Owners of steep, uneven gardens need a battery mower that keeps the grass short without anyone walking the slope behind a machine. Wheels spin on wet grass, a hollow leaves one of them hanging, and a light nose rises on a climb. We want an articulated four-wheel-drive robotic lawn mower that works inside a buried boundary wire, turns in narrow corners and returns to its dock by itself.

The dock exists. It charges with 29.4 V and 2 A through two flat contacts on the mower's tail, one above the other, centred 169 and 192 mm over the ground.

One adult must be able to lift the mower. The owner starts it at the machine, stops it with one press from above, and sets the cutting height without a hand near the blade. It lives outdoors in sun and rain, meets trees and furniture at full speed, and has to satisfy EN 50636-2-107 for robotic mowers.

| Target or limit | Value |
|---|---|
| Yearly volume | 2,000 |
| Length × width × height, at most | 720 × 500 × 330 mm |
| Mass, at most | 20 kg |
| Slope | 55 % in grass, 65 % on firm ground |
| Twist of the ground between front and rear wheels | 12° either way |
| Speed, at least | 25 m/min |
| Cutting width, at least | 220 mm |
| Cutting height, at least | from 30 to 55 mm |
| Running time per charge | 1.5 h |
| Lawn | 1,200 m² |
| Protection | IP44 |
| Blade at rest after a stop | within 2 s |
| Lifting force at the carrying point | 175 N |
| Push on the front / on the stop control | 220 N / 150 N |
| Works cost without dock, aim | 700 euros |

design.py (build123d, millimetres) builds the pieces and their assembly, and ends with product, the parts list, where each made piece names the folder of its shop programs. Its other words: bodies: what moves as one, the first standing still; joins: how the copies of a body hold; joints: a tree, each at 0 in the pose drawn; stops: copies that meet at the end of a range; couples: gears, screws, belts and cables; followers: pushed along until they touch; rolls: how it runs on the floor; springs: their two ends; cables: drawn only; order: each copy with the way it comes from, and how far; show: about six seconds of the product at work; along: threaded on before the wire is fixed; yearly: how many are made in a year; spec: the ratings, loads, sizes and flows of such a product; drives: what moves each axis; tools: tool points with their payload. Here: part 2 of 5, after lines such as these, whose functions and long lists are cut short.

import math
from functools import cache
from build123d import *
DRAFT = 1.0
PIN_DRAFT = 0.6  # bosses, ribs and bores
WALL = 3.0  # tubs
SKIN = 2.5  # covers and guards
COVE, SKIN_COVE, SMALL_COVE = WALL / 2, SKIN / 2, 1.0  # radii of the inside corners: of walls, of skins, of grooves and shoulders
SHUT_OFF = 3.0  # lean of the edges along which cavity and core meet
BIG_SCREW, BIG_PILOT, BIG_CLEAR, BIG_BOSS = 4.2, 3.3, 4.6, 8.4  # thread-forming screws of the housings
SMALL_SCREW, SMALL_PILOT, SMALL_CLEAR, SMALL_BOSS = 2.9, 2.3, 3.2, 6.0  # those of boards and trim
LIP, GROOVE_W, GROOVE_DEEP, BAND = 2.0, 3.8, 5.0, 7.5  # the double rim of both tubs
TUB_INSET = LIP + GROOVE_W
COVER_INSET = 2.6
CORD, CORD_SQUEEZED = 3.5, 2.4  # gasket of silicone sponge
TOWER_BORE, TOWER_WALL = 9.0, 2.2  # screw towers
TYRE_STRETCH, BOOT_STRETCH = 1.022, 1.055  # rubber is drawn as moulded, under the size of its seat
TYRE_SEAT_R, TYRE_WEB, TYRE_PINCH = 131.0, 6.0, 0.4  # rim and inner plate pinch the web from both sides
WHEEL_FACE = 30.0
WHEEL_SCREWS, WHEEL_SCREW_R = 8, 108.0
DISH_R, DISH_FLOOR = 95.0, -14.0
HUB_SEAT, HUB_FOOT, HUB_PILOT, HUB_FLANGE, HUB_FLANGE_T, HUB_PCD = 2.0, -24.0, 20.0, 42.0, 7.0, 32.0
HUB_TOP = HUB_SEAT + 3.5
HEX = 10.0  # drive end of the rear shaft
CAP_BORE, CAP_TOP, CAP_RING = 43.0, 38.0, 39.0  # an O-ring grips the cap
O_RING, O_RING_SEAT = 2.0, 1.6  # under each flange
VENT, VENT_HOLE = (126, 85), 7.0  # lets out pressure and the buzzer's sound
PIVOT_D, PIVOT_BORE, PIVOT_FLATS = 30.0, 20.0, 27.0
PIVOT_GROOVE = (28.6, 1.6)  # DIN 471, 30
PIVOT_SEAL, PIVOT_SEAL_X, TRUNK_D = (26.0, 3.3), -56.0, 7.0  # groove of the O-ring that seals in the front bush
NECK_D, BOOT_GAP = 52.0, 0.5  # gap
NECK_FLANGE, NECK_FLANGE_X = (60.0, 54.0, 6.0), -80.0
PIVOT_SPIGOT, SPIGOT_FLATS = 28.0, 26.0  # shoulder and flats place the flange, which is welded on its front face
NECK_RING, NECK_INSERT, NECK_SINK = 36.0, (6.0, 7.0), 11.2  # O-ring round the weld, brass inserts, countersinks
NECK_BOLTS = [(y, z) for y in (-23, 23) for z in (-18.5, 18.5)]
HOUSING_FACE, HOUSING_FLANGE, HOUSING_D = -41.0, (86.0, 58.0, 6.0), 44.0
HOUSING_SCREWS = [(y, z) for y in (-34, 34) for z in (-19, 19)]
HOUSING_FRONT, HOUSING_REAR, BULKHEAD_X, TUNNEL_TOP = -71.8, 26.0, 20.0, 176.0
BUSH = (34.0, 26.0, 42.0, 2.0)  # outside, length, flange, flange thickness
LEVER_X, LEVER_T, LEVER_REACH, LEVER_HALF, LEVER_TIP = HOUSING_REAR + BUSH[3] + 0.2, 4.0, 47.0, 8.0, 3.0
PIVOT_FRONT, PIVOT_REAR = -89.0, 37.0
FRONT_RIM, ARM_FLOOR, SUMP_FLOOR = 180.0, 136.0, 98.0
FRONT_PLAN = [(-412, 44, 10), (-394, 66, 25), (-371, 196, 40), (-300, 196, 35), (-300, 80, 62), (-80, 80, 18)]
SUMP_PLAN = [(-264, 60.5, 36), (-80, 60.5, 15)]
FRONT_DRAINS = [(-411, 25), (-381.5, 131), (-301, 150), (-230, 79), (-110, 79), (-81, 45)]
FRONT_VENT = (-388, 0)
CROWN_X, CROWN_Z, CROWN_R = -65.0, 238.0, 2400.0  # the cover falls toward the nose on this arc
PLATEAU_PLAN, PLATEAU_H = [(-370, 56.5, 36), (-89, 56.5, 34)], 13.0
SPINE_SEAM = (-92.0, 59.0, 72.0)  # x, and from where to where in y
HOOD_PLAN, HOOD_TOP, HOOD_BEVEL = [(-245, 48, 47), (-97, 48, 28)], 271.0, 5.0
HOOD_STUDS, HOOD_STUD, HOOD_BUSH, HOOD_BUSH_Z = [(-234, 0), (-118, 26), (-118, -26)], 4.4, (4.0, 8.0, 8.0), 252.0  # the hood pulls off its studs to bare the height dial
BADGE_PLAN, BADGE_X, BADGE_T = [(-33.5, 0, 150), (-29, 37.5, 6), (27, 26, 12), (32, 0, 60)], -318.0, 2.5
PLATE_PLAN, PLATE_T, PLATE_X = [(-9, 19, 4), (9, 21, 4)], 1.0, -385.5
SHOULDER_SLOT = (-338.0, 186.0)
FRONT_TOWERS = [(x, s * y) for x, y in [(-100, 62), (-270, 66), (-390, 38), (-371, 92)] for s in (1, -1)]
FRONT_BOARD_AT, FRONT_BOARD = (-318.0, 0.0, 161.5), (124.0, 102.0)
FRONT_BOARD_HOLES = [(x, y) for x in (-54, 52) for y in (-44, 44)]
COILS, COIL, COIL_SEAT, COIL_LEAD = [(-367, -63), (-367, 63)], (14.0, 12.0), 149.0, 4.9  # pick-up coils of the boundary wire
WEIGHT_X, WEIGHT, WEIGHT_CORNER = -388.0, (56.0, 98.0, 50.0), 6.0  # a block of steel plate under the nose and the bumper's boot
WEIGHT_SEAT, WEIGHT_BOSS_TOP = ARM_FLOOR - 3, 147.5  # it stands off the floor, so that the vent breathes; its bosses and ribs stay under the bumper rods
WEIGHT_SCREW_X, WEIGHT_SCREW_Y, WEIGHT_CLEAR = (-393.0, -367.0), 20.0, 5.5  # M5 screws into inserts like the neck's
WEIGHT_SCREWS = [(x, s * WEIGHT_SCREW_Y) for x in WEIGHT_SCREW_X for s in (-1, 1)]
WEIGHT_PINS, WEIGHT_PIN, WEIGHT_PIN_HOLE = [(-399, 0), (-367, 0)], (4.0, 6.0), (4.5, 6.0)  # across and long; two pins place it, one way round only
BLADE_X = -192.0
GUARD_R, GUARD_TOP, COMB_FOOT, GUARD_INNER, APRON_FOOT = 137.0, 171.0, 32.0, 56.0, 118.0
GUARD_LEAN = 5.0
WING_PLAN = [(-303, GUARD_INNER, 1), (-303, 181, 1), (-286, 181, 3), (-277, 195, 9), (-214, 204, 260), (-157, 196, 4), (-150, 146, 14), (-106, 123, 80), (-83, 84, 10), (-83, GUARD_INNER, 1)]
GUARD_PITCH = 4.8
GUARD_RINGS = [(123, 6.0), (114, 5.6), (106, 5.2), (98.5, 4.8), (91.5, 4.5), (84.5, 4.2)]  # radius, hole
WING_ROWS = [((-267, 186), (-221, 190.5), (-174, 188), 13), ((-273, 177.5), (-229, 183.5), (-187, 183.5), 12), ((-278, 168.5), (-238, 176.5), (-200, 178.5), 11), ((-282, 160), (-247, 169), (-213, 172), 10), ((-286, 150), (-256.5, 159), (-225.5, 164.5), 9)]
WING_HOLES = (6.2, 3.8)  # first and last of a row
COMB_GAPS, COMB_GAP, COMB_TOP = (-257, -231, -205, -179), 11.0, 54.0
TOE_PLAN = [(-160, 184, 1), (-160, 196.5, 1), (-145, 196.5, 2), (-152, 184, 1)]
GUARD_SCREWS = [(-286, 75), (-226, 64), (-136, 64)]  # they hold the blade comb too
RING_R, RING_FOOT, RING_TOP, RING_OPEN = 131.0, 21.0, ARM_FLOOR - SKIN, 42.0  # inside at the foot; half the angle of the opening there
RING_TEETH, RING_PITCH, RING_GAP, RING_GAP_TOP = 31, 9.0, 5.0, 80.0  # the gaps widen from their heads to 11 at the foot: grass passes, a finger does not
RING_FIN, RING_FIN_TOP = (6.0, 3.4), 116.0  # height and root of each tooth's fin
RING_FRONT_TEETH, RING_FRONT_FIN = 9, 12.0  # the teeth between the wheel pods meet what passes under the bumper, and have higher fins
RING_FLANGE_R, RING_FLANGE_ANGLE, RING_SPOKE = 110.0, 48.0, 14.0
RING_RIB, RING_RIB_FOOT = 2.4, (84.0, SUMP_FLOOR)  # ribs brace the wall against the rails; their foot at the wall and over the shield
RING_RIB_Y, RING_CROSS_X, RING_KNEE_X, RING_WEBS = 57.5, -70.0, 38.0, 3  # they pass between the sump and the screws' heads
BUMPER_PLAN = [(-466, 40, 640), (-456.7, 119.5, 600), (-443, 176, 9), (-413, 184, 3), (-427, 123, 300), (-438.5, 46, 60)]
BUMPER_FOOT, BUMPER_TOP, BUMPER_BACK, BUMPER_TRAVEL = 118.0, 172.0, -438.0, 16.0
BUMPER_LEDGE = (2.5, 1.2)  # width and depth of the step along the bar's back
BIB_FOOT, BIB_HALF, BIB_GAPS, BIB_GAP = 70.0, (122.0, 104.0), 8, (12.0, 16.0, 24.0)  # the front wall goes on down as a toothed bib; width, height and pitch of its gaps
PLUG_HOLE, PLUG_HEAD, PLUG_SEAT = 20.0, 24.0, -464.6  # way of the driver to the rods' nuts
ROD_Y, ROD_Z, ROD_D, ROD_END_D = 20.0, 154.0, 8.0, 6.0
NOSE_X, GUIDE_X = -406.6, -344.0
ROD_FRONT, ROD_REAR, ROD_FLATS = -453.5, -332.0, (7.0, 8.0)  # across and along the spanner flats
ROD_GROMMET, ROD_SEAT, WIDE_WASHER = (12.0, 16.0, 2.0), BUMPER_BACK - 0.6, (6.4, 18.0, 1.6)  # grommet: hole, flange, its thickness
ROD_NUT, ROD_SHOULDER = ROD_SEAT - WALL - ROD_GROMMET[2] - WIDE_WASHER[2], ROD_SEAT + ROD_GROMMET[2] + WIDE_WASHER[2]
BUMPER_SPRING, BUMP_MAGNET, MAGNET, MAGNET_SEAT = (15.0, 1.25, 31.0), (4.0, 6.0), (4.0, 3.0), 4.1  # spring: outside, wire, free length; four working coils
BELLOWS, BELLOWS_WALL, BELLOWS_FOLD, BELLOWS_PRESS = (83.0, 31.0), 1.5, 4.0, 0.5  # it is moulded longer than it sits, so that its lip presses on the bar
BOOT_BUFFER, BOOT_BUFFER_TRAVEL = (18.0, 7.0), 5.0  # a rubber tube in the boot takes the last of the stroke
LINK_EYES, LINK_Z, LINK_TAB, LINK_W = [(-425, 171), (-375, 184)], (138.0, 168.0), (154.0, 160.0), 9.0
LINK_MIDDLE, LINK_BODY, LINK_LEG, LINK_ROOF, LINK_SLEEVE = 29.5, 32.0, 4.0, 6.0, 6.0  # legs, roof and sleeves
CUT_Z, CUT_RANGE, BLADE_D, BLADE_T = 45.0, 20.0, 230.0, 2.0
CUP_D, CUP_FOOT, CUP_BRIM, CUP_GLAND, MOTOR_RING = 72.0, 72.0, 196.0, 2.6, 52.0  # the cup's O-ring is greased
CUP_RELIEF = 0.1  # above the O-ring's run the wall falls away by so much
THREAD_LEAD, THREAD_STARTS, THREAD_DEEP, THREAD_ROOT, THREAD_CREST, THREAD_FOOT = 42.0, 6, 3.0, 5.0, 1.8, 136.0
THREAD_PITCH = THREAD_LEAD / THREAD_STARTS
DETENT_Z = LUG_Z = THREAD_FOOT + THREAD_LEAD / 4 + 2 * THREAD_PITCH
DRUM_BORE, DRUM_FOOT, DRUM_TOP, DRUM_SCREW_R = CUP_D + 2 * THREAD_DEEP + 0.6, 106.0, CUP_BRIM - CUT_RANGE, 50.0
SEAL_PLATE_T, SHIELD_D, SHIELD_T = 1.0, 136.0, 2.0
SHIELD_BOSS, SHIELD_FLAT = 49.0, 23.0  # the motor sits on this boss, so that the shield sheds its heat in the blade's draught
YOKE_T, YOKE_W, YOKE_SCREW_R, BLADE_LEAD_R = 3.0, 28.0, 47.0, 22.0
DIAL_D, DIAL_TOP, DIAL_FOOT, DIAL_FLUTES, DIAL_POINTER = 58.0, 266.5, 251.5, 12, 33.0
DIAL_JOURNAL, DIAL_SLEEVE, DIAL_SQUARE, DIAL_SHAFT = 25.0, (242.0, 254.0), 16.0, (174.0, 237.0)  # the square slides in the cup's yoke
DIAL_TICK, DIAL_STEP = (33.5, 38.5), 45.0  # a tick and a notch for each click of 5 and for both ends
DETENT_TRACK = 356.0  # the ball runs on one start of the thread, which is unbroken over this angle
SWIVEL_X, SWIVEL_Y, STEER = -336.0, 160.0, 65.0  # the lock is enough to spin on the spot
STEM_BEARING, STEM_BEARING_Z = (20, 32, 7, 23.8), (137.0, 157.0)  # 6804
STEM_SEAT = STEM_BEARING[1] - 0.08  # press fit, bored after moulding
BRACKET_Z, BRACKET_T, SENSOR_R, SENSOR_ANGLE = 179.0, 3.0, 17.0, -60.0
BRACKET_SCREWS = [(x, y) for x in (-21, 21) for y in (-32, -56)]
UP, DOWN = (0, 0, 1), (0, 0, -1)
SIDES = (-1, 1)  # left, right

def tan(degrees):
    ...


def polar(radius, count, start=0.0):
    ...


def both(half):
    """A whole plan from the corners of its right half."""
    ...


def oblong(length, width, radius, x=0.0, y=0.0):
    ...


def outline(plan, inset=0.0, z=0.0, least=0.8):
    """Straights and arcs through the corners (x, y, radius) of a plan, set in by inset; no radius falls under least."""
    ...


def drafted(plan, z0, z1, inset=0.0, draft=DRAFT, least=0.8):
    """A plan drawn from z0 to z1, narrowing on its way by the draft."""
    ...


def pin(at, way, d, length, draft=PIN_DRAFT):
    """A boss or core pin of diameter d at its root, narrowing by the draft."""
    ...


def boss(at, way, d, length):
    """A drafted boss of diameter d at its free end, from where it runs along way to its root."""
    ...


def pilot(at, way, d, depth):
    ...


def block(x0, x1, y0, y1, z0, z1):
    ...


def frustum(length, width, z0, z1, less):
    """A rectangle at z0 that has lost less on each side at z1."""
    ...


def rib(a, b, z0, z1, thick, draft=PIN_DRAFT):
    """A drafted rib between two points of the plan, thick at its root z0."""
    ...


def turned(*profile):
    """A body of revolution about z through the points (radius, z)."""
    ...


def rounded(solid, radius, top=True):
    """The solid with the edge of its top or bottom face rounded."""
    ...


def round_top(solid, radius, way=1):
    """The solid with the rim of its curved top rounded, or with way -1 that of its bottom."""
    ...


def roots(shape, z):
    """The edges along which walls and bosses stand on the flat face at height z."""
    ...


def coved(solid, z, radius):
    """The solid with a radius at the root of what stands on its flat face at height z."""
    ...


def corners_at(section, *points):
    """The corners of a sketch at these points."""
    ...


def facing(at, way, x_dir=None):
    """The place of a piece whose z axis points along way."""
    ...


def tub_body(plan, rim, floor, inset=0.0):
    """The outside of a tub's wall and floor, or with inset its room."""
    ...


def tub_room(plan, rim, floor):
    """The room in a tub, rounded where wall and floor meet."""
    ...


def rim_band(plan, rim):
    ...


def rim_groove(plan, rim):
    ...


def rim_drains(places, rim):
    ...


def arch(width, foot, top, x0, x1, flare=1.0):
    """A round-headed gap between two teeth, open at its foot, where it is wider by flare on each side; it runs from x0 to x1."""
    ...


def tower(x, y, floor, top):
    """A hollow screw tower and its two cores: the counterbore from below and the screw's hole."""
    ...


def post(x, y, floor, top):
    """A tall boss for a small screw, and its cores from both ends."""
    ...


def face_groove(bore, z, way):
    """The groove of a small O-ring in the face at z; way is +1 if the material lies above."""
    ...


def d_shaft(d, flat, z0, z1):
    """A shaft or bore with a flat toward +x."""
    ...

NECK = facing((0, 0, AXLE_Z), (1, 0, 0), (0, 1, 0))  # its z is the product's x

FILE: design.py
def rim_face(inset=0.0):
    """The rear rim's section as seen from outside, or with inset from the room behind it."""
    return [(TYRE_SEAT_R - inset, TYRE_WEB / 2), (TYRE_SEAT_R - 0.3 - inset, WHEEL_FACE - inset), (DISH_R + inset, WHEEL_FACE - inset), (DISH_R - 6 + inset, DISH_FLOOR - inset),
            (DISH_R - 16, DISH_FLOOR - inset), (CAP_BORE / 2 + 4, HUB_SEAT + WALL - inset), (0, HUB_SEAT + WALL - inset)]


def make_rear_rim():
    floor = HUB_SEAT + WALL
    with BuildPart() as rim:
        with BuildSketch(Plane.XZ) as section:
            Polygon(*rim_face(), *rim_face(WALL)[::-1], align=None)
            fillet(section.vertices().group_by(Axis.Y)[-1], 3)
            fillet(corners_at(section, *rim_face(WALL)[1:3], rim_face()[3]), COVE)
            fillet(corners_at(section, rim_face(WALL)[3]), COVE + WALL)
        revolve(axis=Axis.Z)
        add(boss((0, 0, CAP_TOP - 10), DOWN, CAP_BORE + 5, CAP_TOP - 9 - floor))
        add(pin((0, 0, CAP_TOP - 10), DOWN, CAP_BORE, CAP_TOP - 10 - floor), mode=Mode.SUBTRACT)
        fillet(rim.edges().filter_by(GeomType.CIRCLE).filter_by_position(Axis.Z, floor - 0.01, floor + 0.01).sort_by(SortBy.RADIUS)[:2], SMALL_COVE)
        with PolarLocations(WHEEL_SCREW_R, WHEEL_SCREWS, 22.5):
            add(boss((0, 0, WHEEL_FACE - 6.5), UP, 13, 5))
            add([boss((0, 0, WHEEL_FACE - 3.5), UP, TOWER_BORE, 4), pin((0, 0, WHEEL_FACE), DOWN, BIG_CLEAR, 7, 0)], mode=Mode.SUBTRACT)
        with PolarLocations(0, WHEEL_SCREWS):
            add(rib((DISH_R + 0.5, 0), (TYRE_SEAT_R - 1.5, 0), WHEEL_FACE - 2, 14, 1.8))
        with Locations((0, 0, floor)):
            Hole(HUB_PILOT / 2 + 0.1, WALL)
            with PolarLocations(HUB_PCD / 2, 4):
                Hole(2.25, WALL)
    return rim.part


def make_inner_plate():
    back, top = -WHEEL_FACE - 1, WHEEL_FACE - 6.5
    with BuildPart() as plate:
        with BuildSketch(Plane.XZ) as section:
            Polygon((TYRE_SEAT_R, -TYRE_WEB / 2), (TYRE_SEAT_R - 0.3, back), (27, back), (26.8, -14), (29, -14), (29.3, back + SKIN), (TYRE_SEAT_R - 3, back + SKIN), (TYRE_SEAT_R - 2.7, -TYRE_WEB / 2), align=None)
            fillet(section.vertices().group_by(Axis.Y)[1], SKIN_COVE)
            fillet(section.vertices().group_by(Axis.Y)[0], 3)
        revolve(axis=Axis.Z)
        with PolarLocations(0, WHEEL_SCREWS, 22.5):
            add(rib((28, 0), (TYRE_SEAT_R - 1.5, 0), back + 1, back + 10, 1.6))
        with PolarLocations(WHEEL_SCREW_R, WHEEL_SCREWS, 22.5):
            add(turned((0, back + 1), (6, back + 1), (5.5, top - 16), (BIG_BOSS / 2 + 0.15, top - 13), (BIG_BOSS / 2, top), (0, top)))
            add([pilot((0, 0, top), DOWN, BIG_PILOT, 14.2), boss((0, 0, top - 17), DOWN, 6.4, top - 17 - back)], mode=Mode.SUBTRACT)
    return plate.part


HUB_PROFILE = [(10.5, HUB_FOOT), (11, HUB_FOOT + 0.5), (11, HUB_SEAT - HUB_FLANGE_T), (HUB_FLANGE / 2 - 0.5, HUB_SEAT - HUB_FLANGE_T), (HUB_FLANGE / 2, HUB_SEAT - HUB_FLANGE_T + 0.5),
               (HUB_FLANGE / 2, HUB_SEAT - 0.5), (HUB_FLANGE / 2 - 0.5, HUB_SEAT), (HUB_PILOT / 2, HUB_SEAT), (HUB_PILOT / 2, HUB_TOP - 0.5), (HUB_PILOT / 2 - 0.5, HUB_TOP)]


def make_wheel_hub():
    with BuildPart() as hub:
        with BuildSketch(Plane.XZ):
            Polygon((0, HUB_FOOT), *HUB_PROFILE, (0, HUB_TOP), align=None)
        revolve(axis=Axis.Z)
        with BuildSketch():
            RegularPolygon(HEX / 2 + 0.025, 6, major_radius=False)
        extrude(amount=40, both=True, mode=Mode.SUBTRACT)
        with PolarLocations(HUB_PCD / 2, 4):
            Hole(2)
    return hub.part


def make_hub_cap():
    seat, under, r, spigot = CAP_TOP - 10, CAP_TOP - 2.2, CAP_BORE / 2, CAP_BORE / 2 - O_RING_SEAT
    with BuildPart() as cap:
        with BuildSketch(Plane.XZ) as section:
            Polygon((0, CAP_TOP), (r + 2.3, CAP_TOP), (r + 2.5, seat), (r + 0.7, seat), (r + 0.5, under), (spigot + 0.1, under), (spigot - 0.06, seat - 8), (spigot - 1.3, seat - 8), (spigot - 1.5, under), (0, under), align=None)
            fillet(section.vertices().group_by(Axis.Y)[-1].sort_by(Axis.X)[-1], 3)
            fillet(corners_at(section, (r + 0.5, under), (spigot - 1.5, under)), SMALL_COVE)
        revolve(axis=Axis.Z)
        with PolarLocations(0, 12):
            add(rib((spigot - 0.7, 0), (r - 0.1, 0), under + 0.5, seat - 2, 1.3))  # they centre the cap and back its O-ring
    return cap.part


# ================================================================ body joint; z of these pieces runs along the product's x
def housing_casting():
    """The pivot housing's outside, parted at the flange's seat."""
    width, height, thick = HOUSING_FLANGE
    with BuildPart() as casting:
        add(drafted(oblong(width, height, 8), HOUSING_FACE, HOUSING_FACE - thick, 0, 2))
        add(pin((0, 0, HOUSING_FACE), UP, HOUSING_D, HOUSING_REAR - HOUSING_FACE))
        add(pin((0, 0, HOUSING_FACE - thick), DOWN, HOUSING_D, HOUSING_FACE - thick - HOUSING_FRONT))
        add([core for y, z in HOUSING_SCREWS for core in (boss((y, z, HOUSING_FACE - 2.5), DOWN, 9, 4), pin((y, z, HOUSING_FACE), DOWN, BIG_CLEAR, 3, 0))], mode=Mode.SUBTRACT)
    return casting.part


def make_pivot_housing():
    r = BUSH[0] / 2
    with BuildPart() as housing:
        add(housing_casting())
        add(turned((0, HOUSING_FRONT), (r + 0.5, HOUSING_FRONT), (r, HOUSING_FRONT + 0.5), (r, HOUSING_REAR), (0, HOUSING_REAR)), mode=Mode.SUBTRACT)
    return housing.part


CLIP_X = LEVER_X + LEVER_T + 0.05
PIVOT_R, PIVOT_SHOULDER = PIVOT_D / 2 - 0.03, NECK_FLANGE_X + NECK_FLANGE[2]


def make_pivot():
    grooves = [corner for x, (d, width) in ((PIVOT_SEAL_X, PIVOT_SEAL), (CLIP_X, PIVOT_GROOVE)) for corner in ((PIVOT_R, x), (d / 2, x), (d / 2, x + width), (PIVOT_R, x + width))]
    with BuildPart() as pivot:
        with BuildSketch(Plane.XZ):
            Polygon((PIVOT_BORE / 2, PIVOT_FRONT), (PIVOT_SPIGOT / 2 - 0.8, PIVOT_FRONT), (PIVOT_SPIGOT / 2, PIVOT_FRONT + 0.8), (PIVOT_SPIGOT / 2, PIVOT_SHOULDER), (PIVOT_R, PIVOT_SHOULDER), *grooves,
                    (PIVOT_R, PIVOT_REAR - 0.8), (PIVOT_R - 0.8, PIVOT_REAR), (PIVOT_BORE / 2, PIVOT_REAR), align=None)
        revolve(axis=Axis.Z)
        with Locations(*[(s * (across / 2 + 5), 0, x) for across, x in ((PIVOT_FLATS, LEVER_X + 10), (SPIGOT_FLATS, PIVOT_SHOULDER - 10)) for s in SIDES]):
            Box(10, PIVOT_D, 20, mode=Mode.SUBTRACT)
    return pivot.part


def neck_flange_blank():
    with BuildSketch() as hole:
        Circle(PIVOT_SPIGOT / 2 + 0.1)
        Rectangle(SPIGOT_FLATS + 0.2, 2 * PIVOT_D, mode=Mode.INTERSECT)
    with BuildSketch() as blank:
        RectangleRounded(*NECK_FLANGE[:2], 6)
        add(hole.sketch, mode=Mode.SUBTRACT)
    return blank.sketch


def make_neck_flange():
    with BuildPart() as flange:
        add(neck_flange_blank())
        extrude(amount=NECK_FLANGE[2])
        with Locations(*[(y, z, NECK_FLANGE[2]) for y, z in NECK_BOLTS]):
            CounterSinkHole(2.75, NECK_SINK / 2, counter_sink_angle=90)
    return flange.part


def make_roll_lever():
    with BuildPart() as lever:
        with BuildSketch():
            RectangleRounded(2 * LEVER_REACH, 2 * LEVER_HALF, LEVER_TIP)
            Circle(21)
        extrude(amount=LEVER_T)
        with BuildSketch():
            Circle(PIVOT_D / 2 + 0.1)
            Rectangle(PIVOT_FLATS + 0.2, 2 * PIVOT_D, mode=Mode.INTERSECT)
        extrude(amount=LEVER_T, mode=Mode.SUBTRACT)
    return lever.part


def make_neck_boot():
    """It grips the pivot housing and keeps clippings off the front bush; its lip stands clear of the neck flange."""
    root, lip = HOUSING_FACE - HOUSING_FLANGE[2], NECK_FLANGE_X + NECK_FLANGE[2] + BOOT_GAP
    r = round(HOUSING_D / 2 / BOOT_STRETCH, 1)
    with BuildPart() as boot:
        with BuildSketch(Plane.XZ):
            Polygon((r, root), (NECK_D / 2, root), (NECK_D / 2, lip + 1.5), (NECK_D / 2 - 1, lip), (NECK_D / 2 - 2.2, lip), (r - 0.25, lip + 4), align=None)
        revolve(axis=Axis.Z)
    return boot.part


# ================================================================ front body
SWIVEL = {s: Location((SWIVEL_X, s * SWIVEL_Y, 0), (0, 0, 90 - 90 * s)) for s in SIDES}
CUTTER = Location((BLADE_X, 0, 0))
DRUM_SCREWS = polar(DRUM_SCREW_R, 4, 45)
HEIGHT_TURN = CUT_RANGE / THREAD_LEAD * 360
SETTINGS = [*[k * DIAL_STEP for k in range(-3, 4)], -HEIGHT_TURN, HEIGHT_TURN]


def crown(x):
    """Height of the front cover's top, beside the plateau."""
    return CROWN_Z - CROWN_R + math.sqrt(CROWN_R**2 - (x - CROWN_X) ** 2)


def under_crown(lift):
    """All that lies under the cover's arc, raised by lift."""
    arc = Edge.make_three_point_arc(*[(x, -220, crown(x) + lift) for x in (-430, -250, -60)])
    sides = Wire.make_polygon([arc @ 1, (-60, -220, 150), (-430, -220, 150), arc @ 0], close=False)
    return Solid.extrude(Face(Wire([arc, *sides.edges()])), (0, 440, 0))


def on_crown(x, lift):
    return Location((x, 0, crown(x) + lift), (0, -math.degrees(math.asin((CROWN_X - x) / CROWN_R)), 0))


def tower_top(x):
    return round(crown(x) - SKIN - 18)


def sump_body(inset=0.0):
    return rounded(tub_body(both(SUMP_PLAN), FRONT_RIM, SUMP_FLOOR, inset), 5 - inset, top=False)


def sump_cove():
    """The radius between the sump's wall and the floor round it; it ends at the rear corners, where that floor runs out."""
    plan = both(SUMP_PLAN)
    root = tub_body(plan, FRONT_RIM, ARM_FLOOR - WALL) + drafted(plan, ARM_FLOOR + 1, ARM_FLOOR)
    return coved(root, ARM_FLOOR, COVE) & block(-300, SUMP_PLAN[1][0] - 2 * SUMP_PLAN[1][2], -80, 80, ARM_FLOOR - 2, ARM_FLOOR + 1)


def neck_pad_cores():
    """The rear slide's pins: the pivot's pilot, room for its weld, the seat of the O-ring, blind holes for the inserts."""
    face = (0, 0, NECK_FLANGE_X)
    return [pin(face, DOWN, PIVOT_SPIGOT + 0.5, 11), pin(face, DOWN, NECK_RING, 6), pin(face, DOWN, NECK_RING + 4.8, O_RING_SEAT, 0),
            *[pin((y, z, NECK_FLANGE_X), DOWN, NECK_INSERT[0], NECK_INSERT[1] + 0.3, 0) for y, z in NECK_BOLTS]]


def rod_cores():
    """The nose slide's stepped pins, through the nose wall and the guide rib."""
    step = turned((0, NOSE_X - 1), (ROD_D / 2 + 0.15, NOSE_X - 1), (ROD_D / 2 + 0.15, NOSE_X + 5), (ROD_END_D / 2 + 0.15, GUIDE_X - 2), (ROD_END_D / 2 + 0.15, GUIDE_X + 5), (0, GUIDE_X + 5))
    return [facing((0, s * ROD_Y, ROD_Z), (1, 0, 0)) * step for s in SIDES]

@cache
def make_front_chassis():
    plan, deck, sump = both(FRONT_PLAN), ARM_FLOOR + WALL, SUMP_FLOOR + WALL
    seal_top, (low, high), (_, outside, width, _) = DRUM_FOOT - SEAL_PLATE_T, STEM_BEARING_Z, STEM_BEARING
    seat = STEM_SEAT / 2
    with BuildPart() as chassis:
        add([coved(rounded(tub_body(plan, FRONT_RIM, ARM_FLOOR), SKIN, top=False) + rim_band(plan, FRONT_RIM), FRONT_RIM - BAND, SKIN_COVE), sump_body(), sump_cove()])
        # pads for the neck flange and the bumper's boot, ears for its end links
        add([NECK * b for b in (boss((0, 0, NECK_FLANGE_X), DOWN, NECK_RING + 8.4, 8), *[boss((y, z, NECK_FLANGE_X), DOWN, 2 * NECK_INSERT[0], 8) for y, z in NECK_BOLTS])])
        add(block(NOSE_X, NOSE_X + 2, -39, 39, deck, FRONT_RIM - BAND + 1))
        for s in SIDES:
            x, y = LINK_EYES[1]
            add(drafted([(x - 5, s * (y - 12), 2), (x - 6.5, s * (y + 4), 5), (x + 22, s * (y + 10), 1), (x + 10, s * (y - 6), 1)], FRONT_RIM, FRONT_RIM - SKIN) - drafted(plan, FRONT_RIM + 1, FRONT_RIM - 4, 1))
            add(boss((x, s * y, LINK_TAB[1]), UP, BIG_BOSS, FRONT_RIM - LINK_TAB[1] - 1))
            add(pilot((x, s * y, LINK_TAB[1]), UP, BIG_PILOT, 17), mode=Mode.SUBTRACT)
        add([tub_room(plan, FRONT_RIM, ARM_FLOOR), sump_body(WALL), rim_groove(plan, FRONT_RIM)], mode=Mode.SUBTRACT)
        # collar of the cutter cup, with the seat of its O-ring and the drum's bosses
        with Locations(CUTTER):
            add(turned((0, CUP_FOOT + CUT_RANGE), (39.2, CUP_FOOT + CUT_RANGE), (39.4, SUMP_FLOOR + 1), (41.4, SUMP_FLOOR + 1), (41.2, seal_top), (0, seal_top)))
            fillet(roots(chassis, SUMP_FLOOR) + roots(chassis, sump), COVE)
            add([b for x, y in DRUM_SCREWS for b in (boss((x, y, seal_top), DOWN, BIG_BOSS, 5), boss((x, y, SUMP_FLOOR - 5), UP, BIG_BOSS, 6))])
            add([pin((0, 0, sump), DOWN, CUP_D + 0.6, 12, -PIN_DRAFT), boss((0, 0, sump), UP, CUP_D + 2 * CUP_GLAND, 5), *[pilot((x, y, seal_top), DOWN, BIG_PILOT, 10) for x, y in DRUM_SCREWS]], mode=Mode.SUBTRACT)
        # swivel towers with two bearing seats each, ribbed to the walls of their arms
        for s in SIDES:
            add(SWIVEL[s] * boss((0, 0, high + width), DOWN, outside + 5.4, high + width - ARM_FLOOR - 1))
            fillet(chassis.edges(Select.NEW), COVE)
            add([SWIVEL[s] * rib(a, b, ARM_FLOOR + 1, high, 1.8) & tub_body(plan, FRONT_RIM, ARM_FLOOR, WALL / 2) for a, b in zip(polar(outside / 2 + 1, 4), polar(45, 4))])
            with Locations(SWIVEL[s]):
                add(turned((0, ARM_FLOOR), (outside / 2 + 0.6, ARM_FLOOR), (seat, low), (seat, low + width), (outside / 2 - 1.4, low + width), (outside / 2 - 1.2, high), (seat, high),
                           (seat, high + width - 0.5), (outside / 2 + 0.4, high + width), (0, high + width)), mode=Mode.SUBTRACT)
        # guide rib of the bumper rods, bosses of the wire coils, floor ribs
        add([rib((GUIDE_X + 1.5, -29), (GUIDE_X + 1.5, 29), ARM_FLOOR + 1, ROD_Z + 6, 3.4), *[rib((GUIDE_X - 14, y), (GUIDE_X + 12, y), ARM_FLOOR + 1, ROD_Z + 4, 1.8) for y in (-28, 0, 28)]])
        add([boss((x, y, COIL_SEAT), DOWN, SMALL_BOSS + 1, COIL_SEAT - ARM_FLOOR - 1) for x, y in COILS])
        add([pilot((x, y, COIL_SEAT), DOWN, SMALL_PILOT, 9.5) for x, y in COILS], mode=Mode.SUBTRACT)
        add([rib((SWIVEL_X, s * 46), (SWIVEL_X, s * (SWIVEL_Y - 40)), ARM_FLOOR + 1, deck + 12, 1.8) for s in SIDES])
        # bosses of the guards, posts of board and steering brackets, towers of the cover
        add([boss((x, s * y, ARM_FLOOR + 17), DOWN, BIG_BOSS, 16) for x, y in GUARD_SCREWS for s in SIDES])
        add([pilot((x, s * y, ARM_FLOOR), UP, BIG_PILOT, 14.5) for x, y in GUARD_SCREWS for s in SIDES], mode=Mode.SUBTRACT)
        posts = [post(FRONT_BOARD_AT[0] + x, y, ARM_FLOOR, FRONT_BOARD_AT[2]) for x, y in FRONT_BOARD_HOLES]
        posts += [post(SWIVEL_X + x, s * (SWIVEL_Y + y), ARM_FLOOR, BRACKET_Z) for x, y in BRACKET_SCREWS for s in SIDES]
        posts += [tower(x, y, ARM_FLOOR, tower_top(x)) for x, y in FRONT_TOWERS]
        add([body for body, _ in posts])
        # blind bosses of the nose weight, ribbed to the nose wall and the guide rib, and its pins
        add([boss((x, y, end), way, 2 * NECK_INSERT[0], abs(end - ARM_FLOOR - 1)) for x, y in WEIGHT_SCREWS for end, way in ((WEIGHT_SEAT, UP), (WEIGHT_BOSS_TOP, DOWN))])
        fillet(roots(chassis, deck), SMALL_COVE)
        add([rib((NOSE_X + 2.5, s * WEIGHT_SCREW_Y), (GUIDE_X + 1.5, s * WEIGHT_SCREW_Y), ARM_FLOOR + 1, WEIGHT_BOSS_TOP, 1.8) for s in SIDES])
        tip = ARM_FLOOR - WEIGHT_PIN[1]
        add([b for x, y in WEIGHT_PINS for b in (boss((x, y, tip), UP, *WEIGHT_PIN), pin((x, y, tip), DOWN, WEIGHT_PIN[0], 1.5, 30))])
        add([pin((x, y, WEIGHT_SEAT), UP, NECK_INSERT[0], WEIGHT_BOSS_TOP - WALL - WEIGHT_SEAT, 0) for x, y in WEIGHT_SCREWS], mode=Mode.SUBTRACT)
        add([core for _, cores in posts for core in cores], mode=Mode.SUBTRACT)
        add([*[NECK * core for core in neck_pad_cores()], *rod_cores(), *rim_drains(FRONT_DRAINS, FRONT_RIM), pin((*FRONT_VENT, ARM_FLOOR), UP, VENT_HOLE, WALL, 0)], mode=Mode.SUBTRACT)
    return chassis.part


def make_nose_weight():
    d, deep = WEIGHT_PIN_HOLE
    with BuildPart() as weight:
        with BuildSketch():
            RectangleRounded(*WEIGHT[:2], WEIGHT_CORNER)
        extrude(amount=WEIGHT[2])
        with Locations(*[(x - WEIGHT_X, y, WEIGHT[2]) for x, y in WEIGHT_SCREWS]):
            Hole(WEIGHT_CLEAR / 2)
        with Locations(*[(x - WEIGHT_X, y, WEIGHT[2]) for x, y in FRONT_TOWERS if abs(x - WEIGHT_X) < WEIGHT[0] / 2 and abs(y) < WEIGHT[1] / 2]):
            Hole(TOWER_BORE / 2 + 1)  # way to the cover's screws
        with Locations(*[(x - WEIGHT_X, y, WEIGHT[2]) for x, y in WEIGHT_PINS]):
            add(turned((0, 0), (d / 2, 0), (d / 2, -deep), (0, -deep - 0.3 * d)), mode=Mode.SUBTRACT)
    return weight.part


@cache
def front_skin(inset=0.0):
    """The outside of the front cover with its plateau, or with inset its room."""
    foot = FRONT_RIM - GROOVE_DEEP + CORD_SQUEEZED
    deck = (drafted(both(FRONT_PLAN), foot, 260, COVER_INSET + inset) & under_crown(-inset)).solid()
    plateau = (drafted(both(PLATEAU_PLAN), 212, 262, inset - 1.5, 4) & under_crown(PLATEAU_H - inset)).solid()
    with BuildPart() as skin:
        add(round_top(deck, 5 - inset))
        add(round_top(plateau, 4 - inset))
        if not inset:
            fillet(skin.edges(Select.NEW), SMALL_COVE)
    return skin.part


def dial_bore():
    """The bore of the dial's sleeve, with the seat of its O-ring."""
    top, (low, high) = (BLADE_X, 0, DIAL_SLEEVE[1]), DIAL_SLEEVE
    return [pin(top, DOWN, DIAL_JOURNAL + 0.4, high - low, 0.5), pin(top, DOWN, DIAL_JOURNAL + 2 * O_RING_SEAT + 0.1, O_RING + 0.7, 0)]


@cache
def make_front_cover():
    seats = [(x, y, tower_top(x)) for x, y in FRONT_TOWERS]
    with BuildPart() as cover:
        add(front_skin())
        add(on_crown(BADGE_X, PLATEAU_H - 1.5) * drafted(both(BADGE_PLAN), 0, 2.5, -3, 25))
        add(front_skin(SKIN), mode=Mode.SUBTRACT)
        add([boss(seat, UP, BIG_BOSS, 36) & front_skin(SKIN / 2) for seat in seats])
        add([pilot(seat, UP, BIG_PILOT, 17) for seat in seats], mode=Mode.SUBTRACT)
        # sleeve and scale of the height dial, studs of the hood
        add(boss((BLADE_X, 0, DIAL_SLEEVE[1]), DOWN, DIAL_JOURNAL + 8, DIAL_SLEEVE[1] - DIAL_SLEEVE[0] - 4))
        add([boss((BLADE_X, 0, DIAL_SLEEVE[0]), UP, DIAL_JOURNAL + 5, 4), CUTTER * turned((17.6, DIAL_SLEEVE[0]), (19.2, DIAL_SLEEVE[0]), (19.3, DIAL_SLEEVE[0] + 5), (17.5, DIAL_SLEEVE[0] + 5)) & front_skin(SKIN / 2)])
        add(dial_bore() + [CUTTER * Rot(0, 0, turn) * rib((DIAL_TICK[0], 0), (DIAL_TICK[1], 0), 255, 240, 1.5) - under_crown(PLATEAU_H - 0.5) for turn in SETTINGS], mode=Mode.SUBTRACT)
        stud_top = HOOD_BUSH_Z + HOOD_BUSH[2]
        add([boss((x, y, stud_top), DOWN, HOOD_STUD - 0.2, stud_top - crown(x) - PLATEAU_H + 1) for x, y in HOOD_STUDS])
        add([pin((x, y, stud_top), UP, HOOD_STUD - 0.2, 1.5, 30) for x, y in HOOD_STUDS])
        add(on_crown(PLATE_X, -0.5) * drafted(both(PLATE_PLAN), 0, 2, -0.3, -15), mode=Mode.SUBTRACT)
        x, near, far = SPINE_SEAM
        add([rib((x, s * near), (x, s * far), CROWN_Z + 1, crown(x) - 0.6, 1.2) for s in SIDES], mode=Mode.SUBTRACT)
        add([drafted(oblong(6, 2.4, 1, SHOULDER_SLOT[0], s * SHOULDER_SLOT[1]), crown(SHOULDER_SLOT[0]) - 1.3, CROWN_Z, 0, -3) for s in SIDES], mode=Mode.SUBTRACT)
    return cover.part


def hood_body(inset=0.0):
    plan, shoulder = both(HOOD_PLAN), HOOD_TOP - HOOD_BEVEL - 0.4 * inset
    side = inset - 0.5 + (shoulder - 240) * tan(4)
    return Solid.make_loft([outline(plan, inset - 0.5, 240), outline(plan, side, shoulder), outline(plan, side + HOOD_TOP - inset - shoulder, HOOD_TOP - inset)], ruled=True)


def make_hood():
    _, outside, length = HOOD_BUSH
    with BuildPart() as hood:
        add(hood_body())
        room = hood_body(SKIN)
        add(room.fillet(SKIN, [e for e in room.edges() if e.center().Z > HOOD_BUSH_Z + length and abs(e.tangent_at().Z) < 0.01]), mode=Mode.SUBTRACT)
        add([boss((x, y, HOOD_BUSH_Z), UP, outside + 2.4, HOOD_TOP - HOOD_BUSH_Z) & hood_body(SKIN / 2) for x, y in HOOD_STUDS])
        add([pin((x, y, HOOD_BUSH_Z), UP, d, depth) for x, y in HOOD_STUDS for d, depth in ((outside - 0.3, length), (outside - 1.8, HOOD_TOP - SKIN - HOOD_BUSH_Z))], mode=Mode.SUBTRACT)
        add(under_crown(PLATEAU_H), mode=Mode.SUBTRACT)
    return hood.part


def make_badge():
    with BuildPart() as badge:
        add(drafted(both(BADGE_PLAN), 0, BADGE_T, 0.5, 5))
        fillet(badge.faces().sort_by(Axis.Z)[-1].edges(), 1.5)
    return badge.part


def make_type_plate():
    with BuildPart() as plate:
        extrude(Face(outline(both(PLATE_PLAN))), amount=PLATE_T, dir=UP)
    return plate.part


# ---- guards
def guard_body(inset=0.0):
    """The outside of the right guard, ring and wing in one, or with inset its room, which is open toward the front wheel and the middle."""
    ring = turned((0, ARM_FLOOR - 5), (GUARD_R - inset, ARM_FLOOR - 5), (GUARD_R - inset - (GUARD_TOP - inset - ARM_FLOOR + 5) * tan(GUARD_LEAN), GUARD_TOP - inset), (0, GUARD_TOP - inset))
    with BuildPart() as body:
        add(CUTTER * ring & drafted([(-320, GUARD_INNER, 1), (-83.5, GUARD_INNER, 1), (-83.5, 220, 1), (-320, 220, 1)], ARM_FLOOR - 6, GUARD_TOP + 1, inset) & block(-303, 0, GUARD_INNER + 5, 220, 0, 200))
        add(drafted(both(FRONT_PLAN), ARM_FLOOR - 6, GUARD_TOP + 1, TUB_INSET - 0.2 - inset, -DRAFT), mode=Mode.SUBTRACT)  # clear of the chassis
        add(drafted(WING_PLAN, COMB_FOOT, ARM_FLOOR - inset, inset - 1))
        if inset:
            add([drafted([(-320, 40, 1), (-320, 205, 1), (-276, 205, 1), (-276, 120, 1), (-88, 66, 1), (-88, 40, 1)], ARM_FLOOR - inset, COMB_FOOT, -0.2, -SHUT_OFF),
                 drafted([(-156, 40, 1), (-156, 151, 1), (-40, 151, 1), (-40, 40, 1)], APRON_FOOT, COMB_FOOT, -0.5, -SHUT_OFF)])
    return body.part


def comb_gaps():
    """Arches between the fingers of the wing's skirt."""
    return [Location((x, 0, 0), (0, 0, 90)) * arch(COMB_GAP, COMB_FOOT, COMB_TOP, 185, 240) for x in COMB_GAPS]


def guard_holes():
    chassis, holes = outline(both(FRONT_PLAN)), []
    clear = lambda x, y, d: y > 80 and -290 < x < -88 and not Face(chassis).is_inside((x, y, 0)) and chassis.distance_to((x, y, 0)) > d / 2 - 0.5
    for k in range(-12, 13):
        angle = math.radians(91 + k * GUARD_PITCH)
        at = lambda r: (BLADE_X + r * math.cos(angle), r * math.sin(angle))
        holes += [pin((*at(r), GUARD_TOP), DOWN, d, SKIN, 2) for r, d in GUARD_RINGS if clear(*at(r), d)]
        if clear(*at(130), 7) and at(GUARD_R)[0] < -90:  # the outermost holes run down the ring's wall as slots
            holes.append(Location((BLADE_X, 0, 0), (0, 0, math.degrees(angle))) * drafted(oblong(12, 5, 2.4, 135.2), ARM_FLOOR + 9, GUARD_TOP + 1, 0, -DRAFT))
    for first, middle, last, count in WING_ROWS:
        row = Edge.make_three_point_arc(first, middle, last)
        holes += [pin(row @ (k / (count - 1)) + Vector(0, 0, ARM_FLOOR), DOWN, WING_HOLES[0] + (WING_HOLES[1] - WING_HOLES[0]) * (k / 12) ** 2, SKIN, 2) for k in range(count)]
    return holes


@cache
def make_right_guard():
    with BuildPart() as guard:
        add([guard_body(), drafted(TOE_PLAN, COMB_FOOT, COMB_FOOT + SKIN)])
        add([guard_body(SKIN), *comb_gaps()], mode=Mode.SUBTRACT)
        add(guard_holes(), mode=Mode.SUBTRACT)
        add([pin((x, y, ARM_FLOOR), DOWN, BIG_CLEAR, SKIN, 0) for x, y in GUARD_SCREWS], mode=Mode.SUBTRACT)
        add([drafted(oblong(TOWER_BORE + 1, 30, 4.5, x, y - 10), ARM_FLOOR, ARM_FLOOR - SKIN) for x, y in FRONT_TOWERS if x > WING_PLAN[0][0] and y > 0], mode=Mode.SUBTRACT)  # way to the cover's screws
    return guard.part


def make_left_guard():
    with BuildPart() as guard:
        add(make_right_guard())
        mirror(about=Plane.XZ, mode=Mode.REPLACE)
    return guard.part


def comb_drum(inset=0.0):
    """The outside of the blade comb about its axis, or with inset its room."""
    return pin((0, 0, RING_FOOT), UP, 2 * (RING_R + WALL - inset), RING_TOP - RING_FOOT - inset, DRAFT)


def comb_turns(count):
    """Turns about the blade's axis, a tooth's pitch apart and centred on straight ahead."""
    return [Rot(0, 0, 180 + (k - (count - 1) / 2) * RING_PITCH) for k in range(count)]


def comb_slots(reach=RING_R + WALL + 1):
    flare = (RING_GAP_TOP - RING_GAP / 2 - RING_FOOT) * tan(SHUT_OFF)
    return [turn * arch(RING_GAP, RING_FOOT, RING_GAP_TOP, RING_R - 4, reach, flare) for turn in comb_turns(RING_TEETH - 1)]


def comb_opening():
    """The sector that is open toward the rear body; it widens upward."""
    return drafted(both([(x, x * tan(RING_OPEN), 1) for x in (90, 200)]), RING_FOOT, RING_TOP, 0, -SHUT_OFF)


def comb_fin(high):
    """The fin of the tooth on +x."""
    return Pos(RING_R + WALL - 2 + high / 2, 0) * frustum(high + 4, RING_FIN[1], RING_FOOT, RING_FIN_TOP, (RING_FIN_TOP - RING_FOOT) * tan(PIN_DRAFT)) - comb_drum(WALL / 2)


def comb_braces(ends):
    """A rib along each rail to the front wall, with a branch under each spoke to these ends; one across them before the sump, and webs from that one to every other front tooth."""
    (low, high), y, under, wall = RING_RIB_FOOT, RING_RIB_Y, RING_TOP - WALL, -RING_R - WALL
    slopes = [tan((2 * k + 1 - RING_WEBS) * RING_PITCH) for k in range(RING_WEBS)]
    half = [((RING_KNEE_X, y), (wall, y)), ((0, y), ends[0]), ((RING_KNEE_X, y), ends[1])]
    lines = [[Vector(u, s * v) for u, v in line] for line in half for s in SIDES] + [[Vector(RING_CROSS_X, s * y) for s in SIDES]] + [[Vector(x, x * m) for x in (RING_CROSS_X, wall)] for m in slopes]
    with BuildPart() as braces:
        with BuildSketch(Plane.XY.offset(under)) as plan:
            for a, b in lines:
                SlotCenterPoint((a + b) / 2, b, RING_RIB)
            on_arcs = plan.edges().filter_by(GeomType.CIRCLE).vertices()
            fillet([corner for corner in plan.vertices() if corner not in on_arcs], 2)
        extrude(amount=under - low + 1, dir=DOWN, taper=PIN_DRAFT)
        extrude(offset(plan.sketch, COVE, mode=Mode.PRIVATE), amount=WALL, dir=UP, taper=DRAFT)
        fillet(roots(braces, under), SKIN_COVE)
        add(pin((0, 0, RING_FOOT), UP, 2 * RING_R + WALL, RING_TOP - RING_FOOT, DRAFT), mode=Mode.INTERSECT)
        add(turned((0, RING_FOOT), (-wall, RING_FOOT), (-wall, low), (RING_FLANGE_R, low), (SHIELD_D / 2 + 10, high), (0, high)), mode=Mode.SUBTRACT)
    return braces.part


def make_blade_comb():
    outside, under = RING_R + WALL, RING_TOP - WALL
    screws = [(x - BLADE_X, y) for x, y in GUARD_SCREWS]
    _, (front, rail), (rear, _) = screws
    spokes = [((0, rail), (0, outside)), ((rear, rail), tuple(Vector(rear, rail).normalized() * outside)[:2])]
    with BuildPart() as comb:
        add(comb_drum())
        add([pin((0, 0, RING_FOOT), UP, 2 * RING_R, RING_TOP - RING_FOOT, DRAFT), *comb_slots()], mode=Mode.SUBTRACT)
        add(comb_opening(), mode=Mode.SUBTRACT)
        fin, front_fin = comb_fin(RING_FIN[0]), comb_fin(RING_FRONT_FIN)
        add([turn * (front_fin if abs(k - RING_TEETH // 2) <= RING_FRONT_TEETH // 2 else fin) for k, turn in enumerate(comb_turns(RING_TEETH))])
        # the frame that lies under the guards: a flange in front, and on each side a rail with two spokes
        flange = turned((RING_FLANGE_R, under - WALL), (outside - WALL, under - WALL), (outside - WALL, RING_TOP), (RING_FLANGE_R, RING_TOP)) - rounded(comb_drum(WALL), COVE)
        add(flange & drafted([(0, 0, 1), (-200, -200 * tan(RING_FLANGE_ANGLE), 1), (-200, 200 * tan(RING_FLANGE_ANGLE), 1)], under - WALL, RING_TOP))
        for s in SIDES:
            add(drafted(oblong(rear - front + RING_SPOKE, RING_SPOKE, 6, (front + rear) / 2, s * rail), under, RING_TOP))
            for (x0, y0), (x1, y1) in spokes:
                add(rib((x0, s * y0), (x1, s * y1), under, RING_TOP, RING_SPOKE) & comb_drum())
        add(comb_braces([end for _, end in spokes]))
        with Locations(*[(x, s * y, RING_TOP) for x, y in screws for s in SIDES]):
            Hole(BIG_CLEAR / 2, WALL)
    return comb.part


# ---- bumper
def bumper_body(inset=0.0):
    """The bar, drawn on down to the foot of its bib."""
    bar = drafted(both(BUMPER_PLAN), BIB_FOOT, BUMPER_TOP - inset, inset - 0.5 - (BUMPER_FOOT - BIB_FOOT) * tan(DRAFT))
    return bar if inset else rounded(bar, 2.2)


def bib():
    """The outline of the bib and its teeth, drawn from ahead of the bar into its hollow."""
    (upper, lower), (width, high, pitch) = BIB_HALF, BIB_GAP
    front = Wire.make_polygon([(-500, y, z) for y, z in ((-upper, BUMPER_FOOT), (-lower, BIB_FOOT), (lower, BIB_FOOT), (upper, BUMPER_FOOT))])
    gaps = [Pos(0, (k - (BIB_GAPS - 1) / 2) * pitch) * arch(width, BIB_FOOT, BIB_FOOT + high, -500, -440) for k in range(BIB_GAPS)]
    return Solid.extrude(Face(front), (53, 0, 0)) - gaps


def plug_cores():
    """The front slide's pins: a hole and a spot face for each plug."""
    hole, spot = PLUG_HOLE / 2, PLUG_HEAD / 2 + 0.5
    return [facing((0, s * ROD_Y, ROD_Z), (1, 0, 0)) * turned((0, PLUG_SEAT + 4), (hole, PLUG_SEAT + 4), (hole, PLUG_SEAT), (spot, PLUG_SEAT), (spot, PLUG_SEAT - 4), (0, PLUG_SEAT - 4)) for s in SIDES]


def bumper_cores():
    """The slide's pins: a hole and a spot face for each rod's grommet."""
    hole, spot = ROD_GROMMET[0] / 2, ROD_GROMMET[1] / 2 + 1
    return [facing((0, s * ROD_Y, ROD_Z), (1, 0, 0)) * turned((0, ROD_SEAT - 4), (hole, ROD_SEAT - 4), (hole, ROD_SEAT), (spot, ROD_SEAT), (spot, BUMPER_BACK + 1), (0, BUMPER_BACK + 1)) for s in SIDES]


def link_notches(length=18.0):
    (x, y), (x1, y1) = LINK_EYES
    wide = LINK_W + 0.5 + 2 * (LINK_TAB[1] - BUMPER_FOOT) * tan(SHUT_OFF)
    return [rib((x, s * y), (x + length, s * (y + length * (y1 - y) / (x1 - x))), BUMPER_FOOT, LINK_TAB[1], wide, SHUT_OFF) for s in SIDES]


def make_bumper():
    eye = LINK_EYES[0]
    with BuildPart() as bumper:
        add(bumper_body())
        add([bumper_body(WALL), block(-470, -400, -200, 200, BIB_FOOT, BUMPER_FOOT) - bib()], mode=Mode.SUBTRACT)
        step = BUMPER_TOP - BUMPER_LEDGE[1]
        above_ledge = Pos(-BUMPER_LEDGE[0], 0) * drafted(both(BUMPER_PLAN), step, BUMPER_TOP, 0.4)
        add([block(-445, -405, *sorted((s * 46, s * 160)), step, BUMPER_TOP) - above_ledge for s in SIDES], mode=Mode.SUBTRACT)
        add([rib((-470, y), (-415, y), BUMPER_TOP - 1, BUMPER_FOOT + 22, 1.9) & bumper_body(WALL / 2) for y in (-145, -105, -65, -34, 0, 34, 65, 105, 145)])
        add([boss((eye[0], s * eye[1], LINK_TAB[1]), UP, BIG_BOSS, BUMPER_TOP - LINK_TAB[1] - 1) for s in SIDES])
        add([pilot((eye[0], s * eye[1], LINK_TAB[1]), UP, BIG_PILOT, 10.6) for s in SIDES], mode=Mode.SUBTRACT)
        add(block(BUMPER_BACK - 2, BUMPER_BACK, -41, 41, BUMPER_FOOT, BUMPER_TOP - 2.5))  # upright seat of the boot
        add(bumper_cores() + plug_cores() + link_notches(), mode=Mode.SUBTRACT)
    return bumper.part


def bellows_body(inset=0.0):
    """The boot along z, from the bumper at 0 to the nose."""
    length = NOSE_X - BUMPER_BACK
    folds = [(-BELLOWS_PRESS, 1.5), (2, 1.5), (5, BELLOWS_FOLD), (9.5, 0), (14.5, BELLOWS_FOLD), (19.5, 0), (24.5, BELLOWS_FOLD), (28, 1.5), (length - min(inset, BELLOWS_WALL), 1.5)]
    return Solid.make_loft([outline(oblong(*BELLOWS, 9), less + inset, z) for z, less in folds], ruled=True)


def make_bumper_boot():
    with BuildPart() as boot:
        add(bellows_body())
        add(bellows_body(BELLOWS_WALL + 0.3), mode=Mode.SUBTRACT)
        floor, tip = NOSE_X - BUMPER_BACK - BELLOWS_WALL, BUMPER_TRAVEL - BOOT_BUFFER_TRAVEL
        add(boss((0, 0, tip), UP, BOOT_BUFFER[0], floor - tip))
        add(pin((0, 0, tip), UP, BOOT_BUFFER[1], floor - tip), mode=Mode.SUBTRACT)
        with GridLocations(2 * ROD_Y, 0, 2, 1):
            Hole(ROD_D / 2 - 0.2)  # their edges wipe the rods
    return boot.part


LINK_L = math.dist(*LINK_EYES)


def link_arch():
    return drafted(oblong(LINK_BODY - 2 * LINK_LEG, LINK_W + 6, 1, LINK_MIDDLE), LINK_Z[0], LINK_Z[1] - LINK_ROOF, -0.8, SHUT_OFF)


def make_bumper_link():
    """From the bumper's eye at the origin to the chassis' eye on +x; an arch, so that it gives to a few newtons."""
    with BuildPart() as link:
        with BuildSketch(Plane.XY.offset(LINK_TAB[0])):
            with Locations((LINK_L / 2, 0)):
                SlotCenterToCenter(LINK_L, LINK_W)
        extrude(amount=LINK_TAB[1] - LINK_TAB[0])
        with BuildSketch(Plane.XY.offset(LINK_Z[0])):
            with Locations((LINK_MIDDLE, 0)):
                RectangleRounded(LINK_BODY, LINK_W, 1)
            with Locations((35, -LINK_W / 2), (35, LINK_W / 2)):
                Circle(1.4, mode=Mode.SUBTRACT)
        extrude(amount=LINK_Z[1] - LINK_Z[0])
        add(link_arch(), mode=Mode.SUBTRACT)
        with Locations((0, 0, LINK_TAB[1]), (LINK_L, 0, LINK_TAB[1])):
            Hole(LINK_SLEEVE / 2 - 0.2)
    return link.part


ROD_STOP, ROD_CLIP = GUIDE_X - BUMPER_TRAVEL, GUIDE_X + 3.05
ROD_PROFILE = [(2.4, ROD_FRONT), (3, ROD_FRONT + 0.6), (3, ROD_SHOULDER), (ROD_D / 2, ROD_SHOULDER), (ROD_D / 2, ROD_STOP), (3, ROD_STOP),
               (3, ROD_CLIP), (2.5, ROD_CLIP), (2.5, ROD_CLIP + 0.8), (3, ROD_CLIP + 0.8), (3, ROD_REAR - 0.4), (2.6, ROD_REAR)]


def make_bumper_rod():
    with BuildPart() as rod:
        with BuildSketch(Plane.XZ):
            Polygon((0, ROD_FRONT), *ROD_PROFILE, (0, ROD_REAR), align=None)  # M6 at the front; groove: DIN 6799, 5
        revolve(axis=Axis.Z)
        with Locations(*[(s * (ROD_FLATS[0] / 2 + 1), 0, ROD_STOP - ROD_FLATS[1] / 2) for s in SIDES]):
            Box(2, ROD_D, ROD_FLATS[1], mode=Mode.SUBTRACT)
        with Locations((0, 0, ROD_REAR)):
            Hole(MAGNET_SEAT / 2, BUMP_MAGNET[1])  # the bump sensor's magnet is glued in
    return rod.part


# ================================================================ cutter
def thread_rib(r0, r1, w0, w1, z, angle):
    """A length of right-handed thread over angle, with its middle on +x at height z: w0 wide at radius r0, w1 at r1."""
    sections = []
    for k in range(steps := max(int(angle / 11), 2) + 1):
        turn = angle * (k / (steps - 1) - 0.5)
        section = Wire.make_polygon([(r0, 0, -w0 / 2), (r1, 0, -w1 / 2), (r1, 0, w1 / 2), (r0, 0, w0 / 2)])
        sections.append(Location((0, 0, z + THREAD_LEAD * turn / 360), (0, 0, turn)) * section)
    return Solid.make_loft(sections)


YOKE_SCREWS = [(0, s * YOKE_SCREW_R) for s in SIDES]

@cache
def make_cutter_cup():
    r, flank = CUP_D / 2, (THREAD_ROOT - THREAD_CREST) / THREAD_DEEP
    flats = drafted([(0, r - 2, 1), (45, r - 3, 1), (45, 3 - r, 1), (0, 2 - r, 1)], CUP_FOOT, CUP_BRIM, 0, 0)  # only the ball's track crosses the parting
    notches = [Location((0, 0, 0), (0, 0, turn)) * drafted([(r + THREAD_DEEP - 0.9, 0, 1), (r + 6, 6.7, 1), (r + 6, -6.7, 1)], CUP_FOOT, CUP_BRIM, 0, 0) for turn in SETTINGS]
    tooth = (r - 0.5, r + THREAD_DEEP, THREAD_ROOT + 0.5 * flank, THREAD_CREST)
    half_turn = thread_rib(*tooth, THREAD_FOOT + THREAD_LEAD / 4, 172) & flats
    track, on_track = thread_rib(*tooth, DETENT_Z, DETENT_TRACK) - notches, [(-1, 0), (2, 180), (5, 0)]
    with BuildPart() as cup:
        with BuildSketch(Plane.XZ) as section:
            Polygon((0, CUP_FOOT), (r - 1, CUP_FOOT), (r, CUP_FOOT + 3), (r, DRUM_FOOT + CUT_RANGE), (r - CUP_RELIEF, CUP_BRIM), (r + 7, CUP_BRIM), (r + 7, CUP_BRIM + WALL),
                    (r - 2.3, CUP_BRIM + WALL), (r - 3.5, CUP_FOOT + WALL), (0, CUP_FOOT + WALL), align=None)
            fillet(corners_at(section, (r - CUP_RELIEF, CUP_BRIM), (r - 3.5, CUP_FOOT + WALL)), COVE)
        revolve(axis=Axis.Z)
        with Locations(*[Location((0, 0, k * THREAD_PITCH), (0, 0, turn)) for k in range(-1, 6) for turn in (0, 180) if (k, turn) not in on_track]):
            add(half_turn)
        add(track, rotation=(0, 0, 180))
        add([face_groove(MOTOR_RING, CUP_FOOT + WALL, -1), d_shaft(SHIELD_BOSS + 0.2, SHIELD_FLAT + 0.1, CUP_FOOT, CUP_FOOT + WALL)], mode=Mode.SUBTRACT)
        # ears for the yoke, which hang outside the drum
        for x, y in YOKE_SCREWS:
            add([drafted(oblong(10, 12, 4, x, y - math.copysign(2, y)), CUP_BRIM, CUP_BRIM + WALL), pin((x, y, CUP_BRIM), DOWN, SMALL_BOSS + 0.4, 7)])
            add(pilot((x, y, CUP_BRIM + WALL), DOWN, SMALL_PILOT, 8), mode=Mode.SUBTRACT)
    return cup.part


def dial_square():
    """One corner is rounder, so that the pointer goes in only one way."""
    return [(x, y, 4 if x > 0 and y > 0 else r) for x, y, r in oblong(DIAL_SQUARE, DIAL_SQUARE, 1)]


def make_cup_yoke():
    with BuildPart() as yoke:
        with BuildSketch() as flat:
            Polygon(*[(x, y) for x, y, _ in both([(-YOKE_W / 2, YOKE_W / 2, 0), (-4, YOKE_SCREW_R + 5, 0), (4, YOKE_SCREW_R + 5, 0), (YOKE_W / 2, YOKE_W / 2, 0)])], align=None)
            fillet(flat.vertices(), 3)
            add(Face(outline(dial_square(), -0.15)), mode=Mode.SUBTRACT)
            with Locations(*YOKE_SCREWS):
                Circle(SMALL_CLEAR / 2, mode=Mode.SUBTRACT)
        extrude(amount=YOKE_T, dir=UP)
    return yoke.part


def make_height_dial():
    r, journal, under, seat, (end, root) = DIAL_D / 2, DIAL_JOURNAL / 2, DIAL_TOP - SKIN, DIAL_SLEEVE[1], DIAL_SHAFT
    with BuildPart() as dial:
        with BuildSketch(Plane.XZ) as section:
            Polygon((0, root), (journal - 0.15, root), (journal, seat), (journal + 3.8, seat), (journal + 4, under), (r - 2.6, under), (r - 2.3, DIAL_FOOT), (r, DIAL_FOOT), (r - 0.3, DIAL_TOP),
                    (journal + 1.6, DIAL_TOP), (journal + 1.4, seat + SKIN), (journal - 2.3, seat + SKIN), (journal - 2.6, root + SKIN), (0, root + SKIN), align=None)
            fillet(section.vertices().group_by(Axis.Y)[-1], 1.5)
            fillet(corners_at(section, (journal + 4, under), (r - 2.6, under), (journal + 1.4, seat + SKIN), (journal - 2.6, root + SKIN)), SKIN_COVE)
            fillet(corners_at(section, (journal, seat), (journal - 2.3, seat + SKIN)), SMALL_COVE)
        revolve(axis=Axis.Z)
        with PolarLocations(0, DIAL_FLUTES, 180 / DIAL_FLUTES):
            add(pin((r, 0, DIAL_FOOT), UP, 3, under - DIAL_FOOT, DRAFT))
        add(drafted([(r - 1, -4, 1), (DIAL_POINTER + 0.4, 0, 0.8), (r - 1, 4, 1)], DIAL_FOOT, DIAL_FOOT + SKIN))
        add([drafted(dial_square(), root, end + 2, 0, 0.5), drafted(dial_square(), end + 2, end, (root - end - 2) * tan(0.5), 30)])
        fillet(roots(dial, root), SMALL_COVE)
        add(drafted(dial_square(), root + SKIN, end + SKIN, 2.3, 0.5), mode=Mode.SUBTRACT)
    return dial.part


def drum_foot():
    with BuildSketch() as foot:
        Circle(45)
        with PolarLocations(DRUM_SCREW_R - 5, 4, 45):
            SlotCenterToCenter(10, 11)
        with Locations(*DRUM_SCREWS):
            Circle(BIG_CLEAR / 2, mode=Mode.SUBTRACT)
    return foot.sketch


PLUNGER_X = -(CUP_D / 2 + THREAD_DEEP + 0.3)


def plunger_boss():
    return boss((PLUNGER_X - 10, 0, DETENT_Z), (1, 0, 0), 11, 9)


@cache
def make_drum():
    r, slope, gap = DRUM_BORE / 2, tan(0.5), THREAD_PITCH - 0.6
    flank = (THREAD_ROOT - THREAD_CREST) / THREAD_DEEP
    with BuildPart() as drum:
        add(Pos(0, 0, DRUM_FOOT) * drum_foot().faces()[0])
        extrude(amount=WALL)
        add(boss((0, 0, DRUM_TOP), DOWN, DRUM_BORE + 5.6, DRUM_TOP - DRUM_FOOT - 1))
        fillet(roots(drum, DRUM_FOOT + WALL).sort_by(SortBy.LENGTH)[-1], COVE)
        add(plunger_boss())
        add(turned((0, DRUM_FOOT), (r + (LUG_Z - DRUM_FOOT) * slope, DRUM_FOOT), (r, LUG_Z), (r + (DRUM_TOP - LUG_Z) * slope, DRUM_TOP), (0, DRUM_TOP)), mode=Mode.SUBTRACT)
        with PolarLocations(0, THREAD_STARTS, 30):
            add(thread_rib(CUP_D / 2 + 0.5, r + 0.5, gap - THREAD_ROOT + 0.5 * flank, gap - THREAD_CREST + 0.8 * flank, LUG_Z, 16))
        add(pin((PLUNGER_X - 10, 0, DETENT_Z), (1, 0, 0), 6, 11, 0), mode=Mode.SUBTRACT)  # M6 for the ball plunger
    return drum.part


def make_seal_plate():
    with BuildPart() as plate:
        add(drum_foot().faces()[0])
        extrude(amount=SEAL_PLATE_T)
        Hole(CUP_D / 2 + 0.5)
    return plate.part


def shield_face(inset=0.0):
    return [(0, CUP_FOOT - inset), (46 - inset / 3, CUP_FOOT - inset), (SHIELD_D / 2 - 1 - inset * 0.9, CUP_FOOT - 5 - inset * 0.8), (SHIELD_D / 2 - inset, CUP_FOOT - 10)]
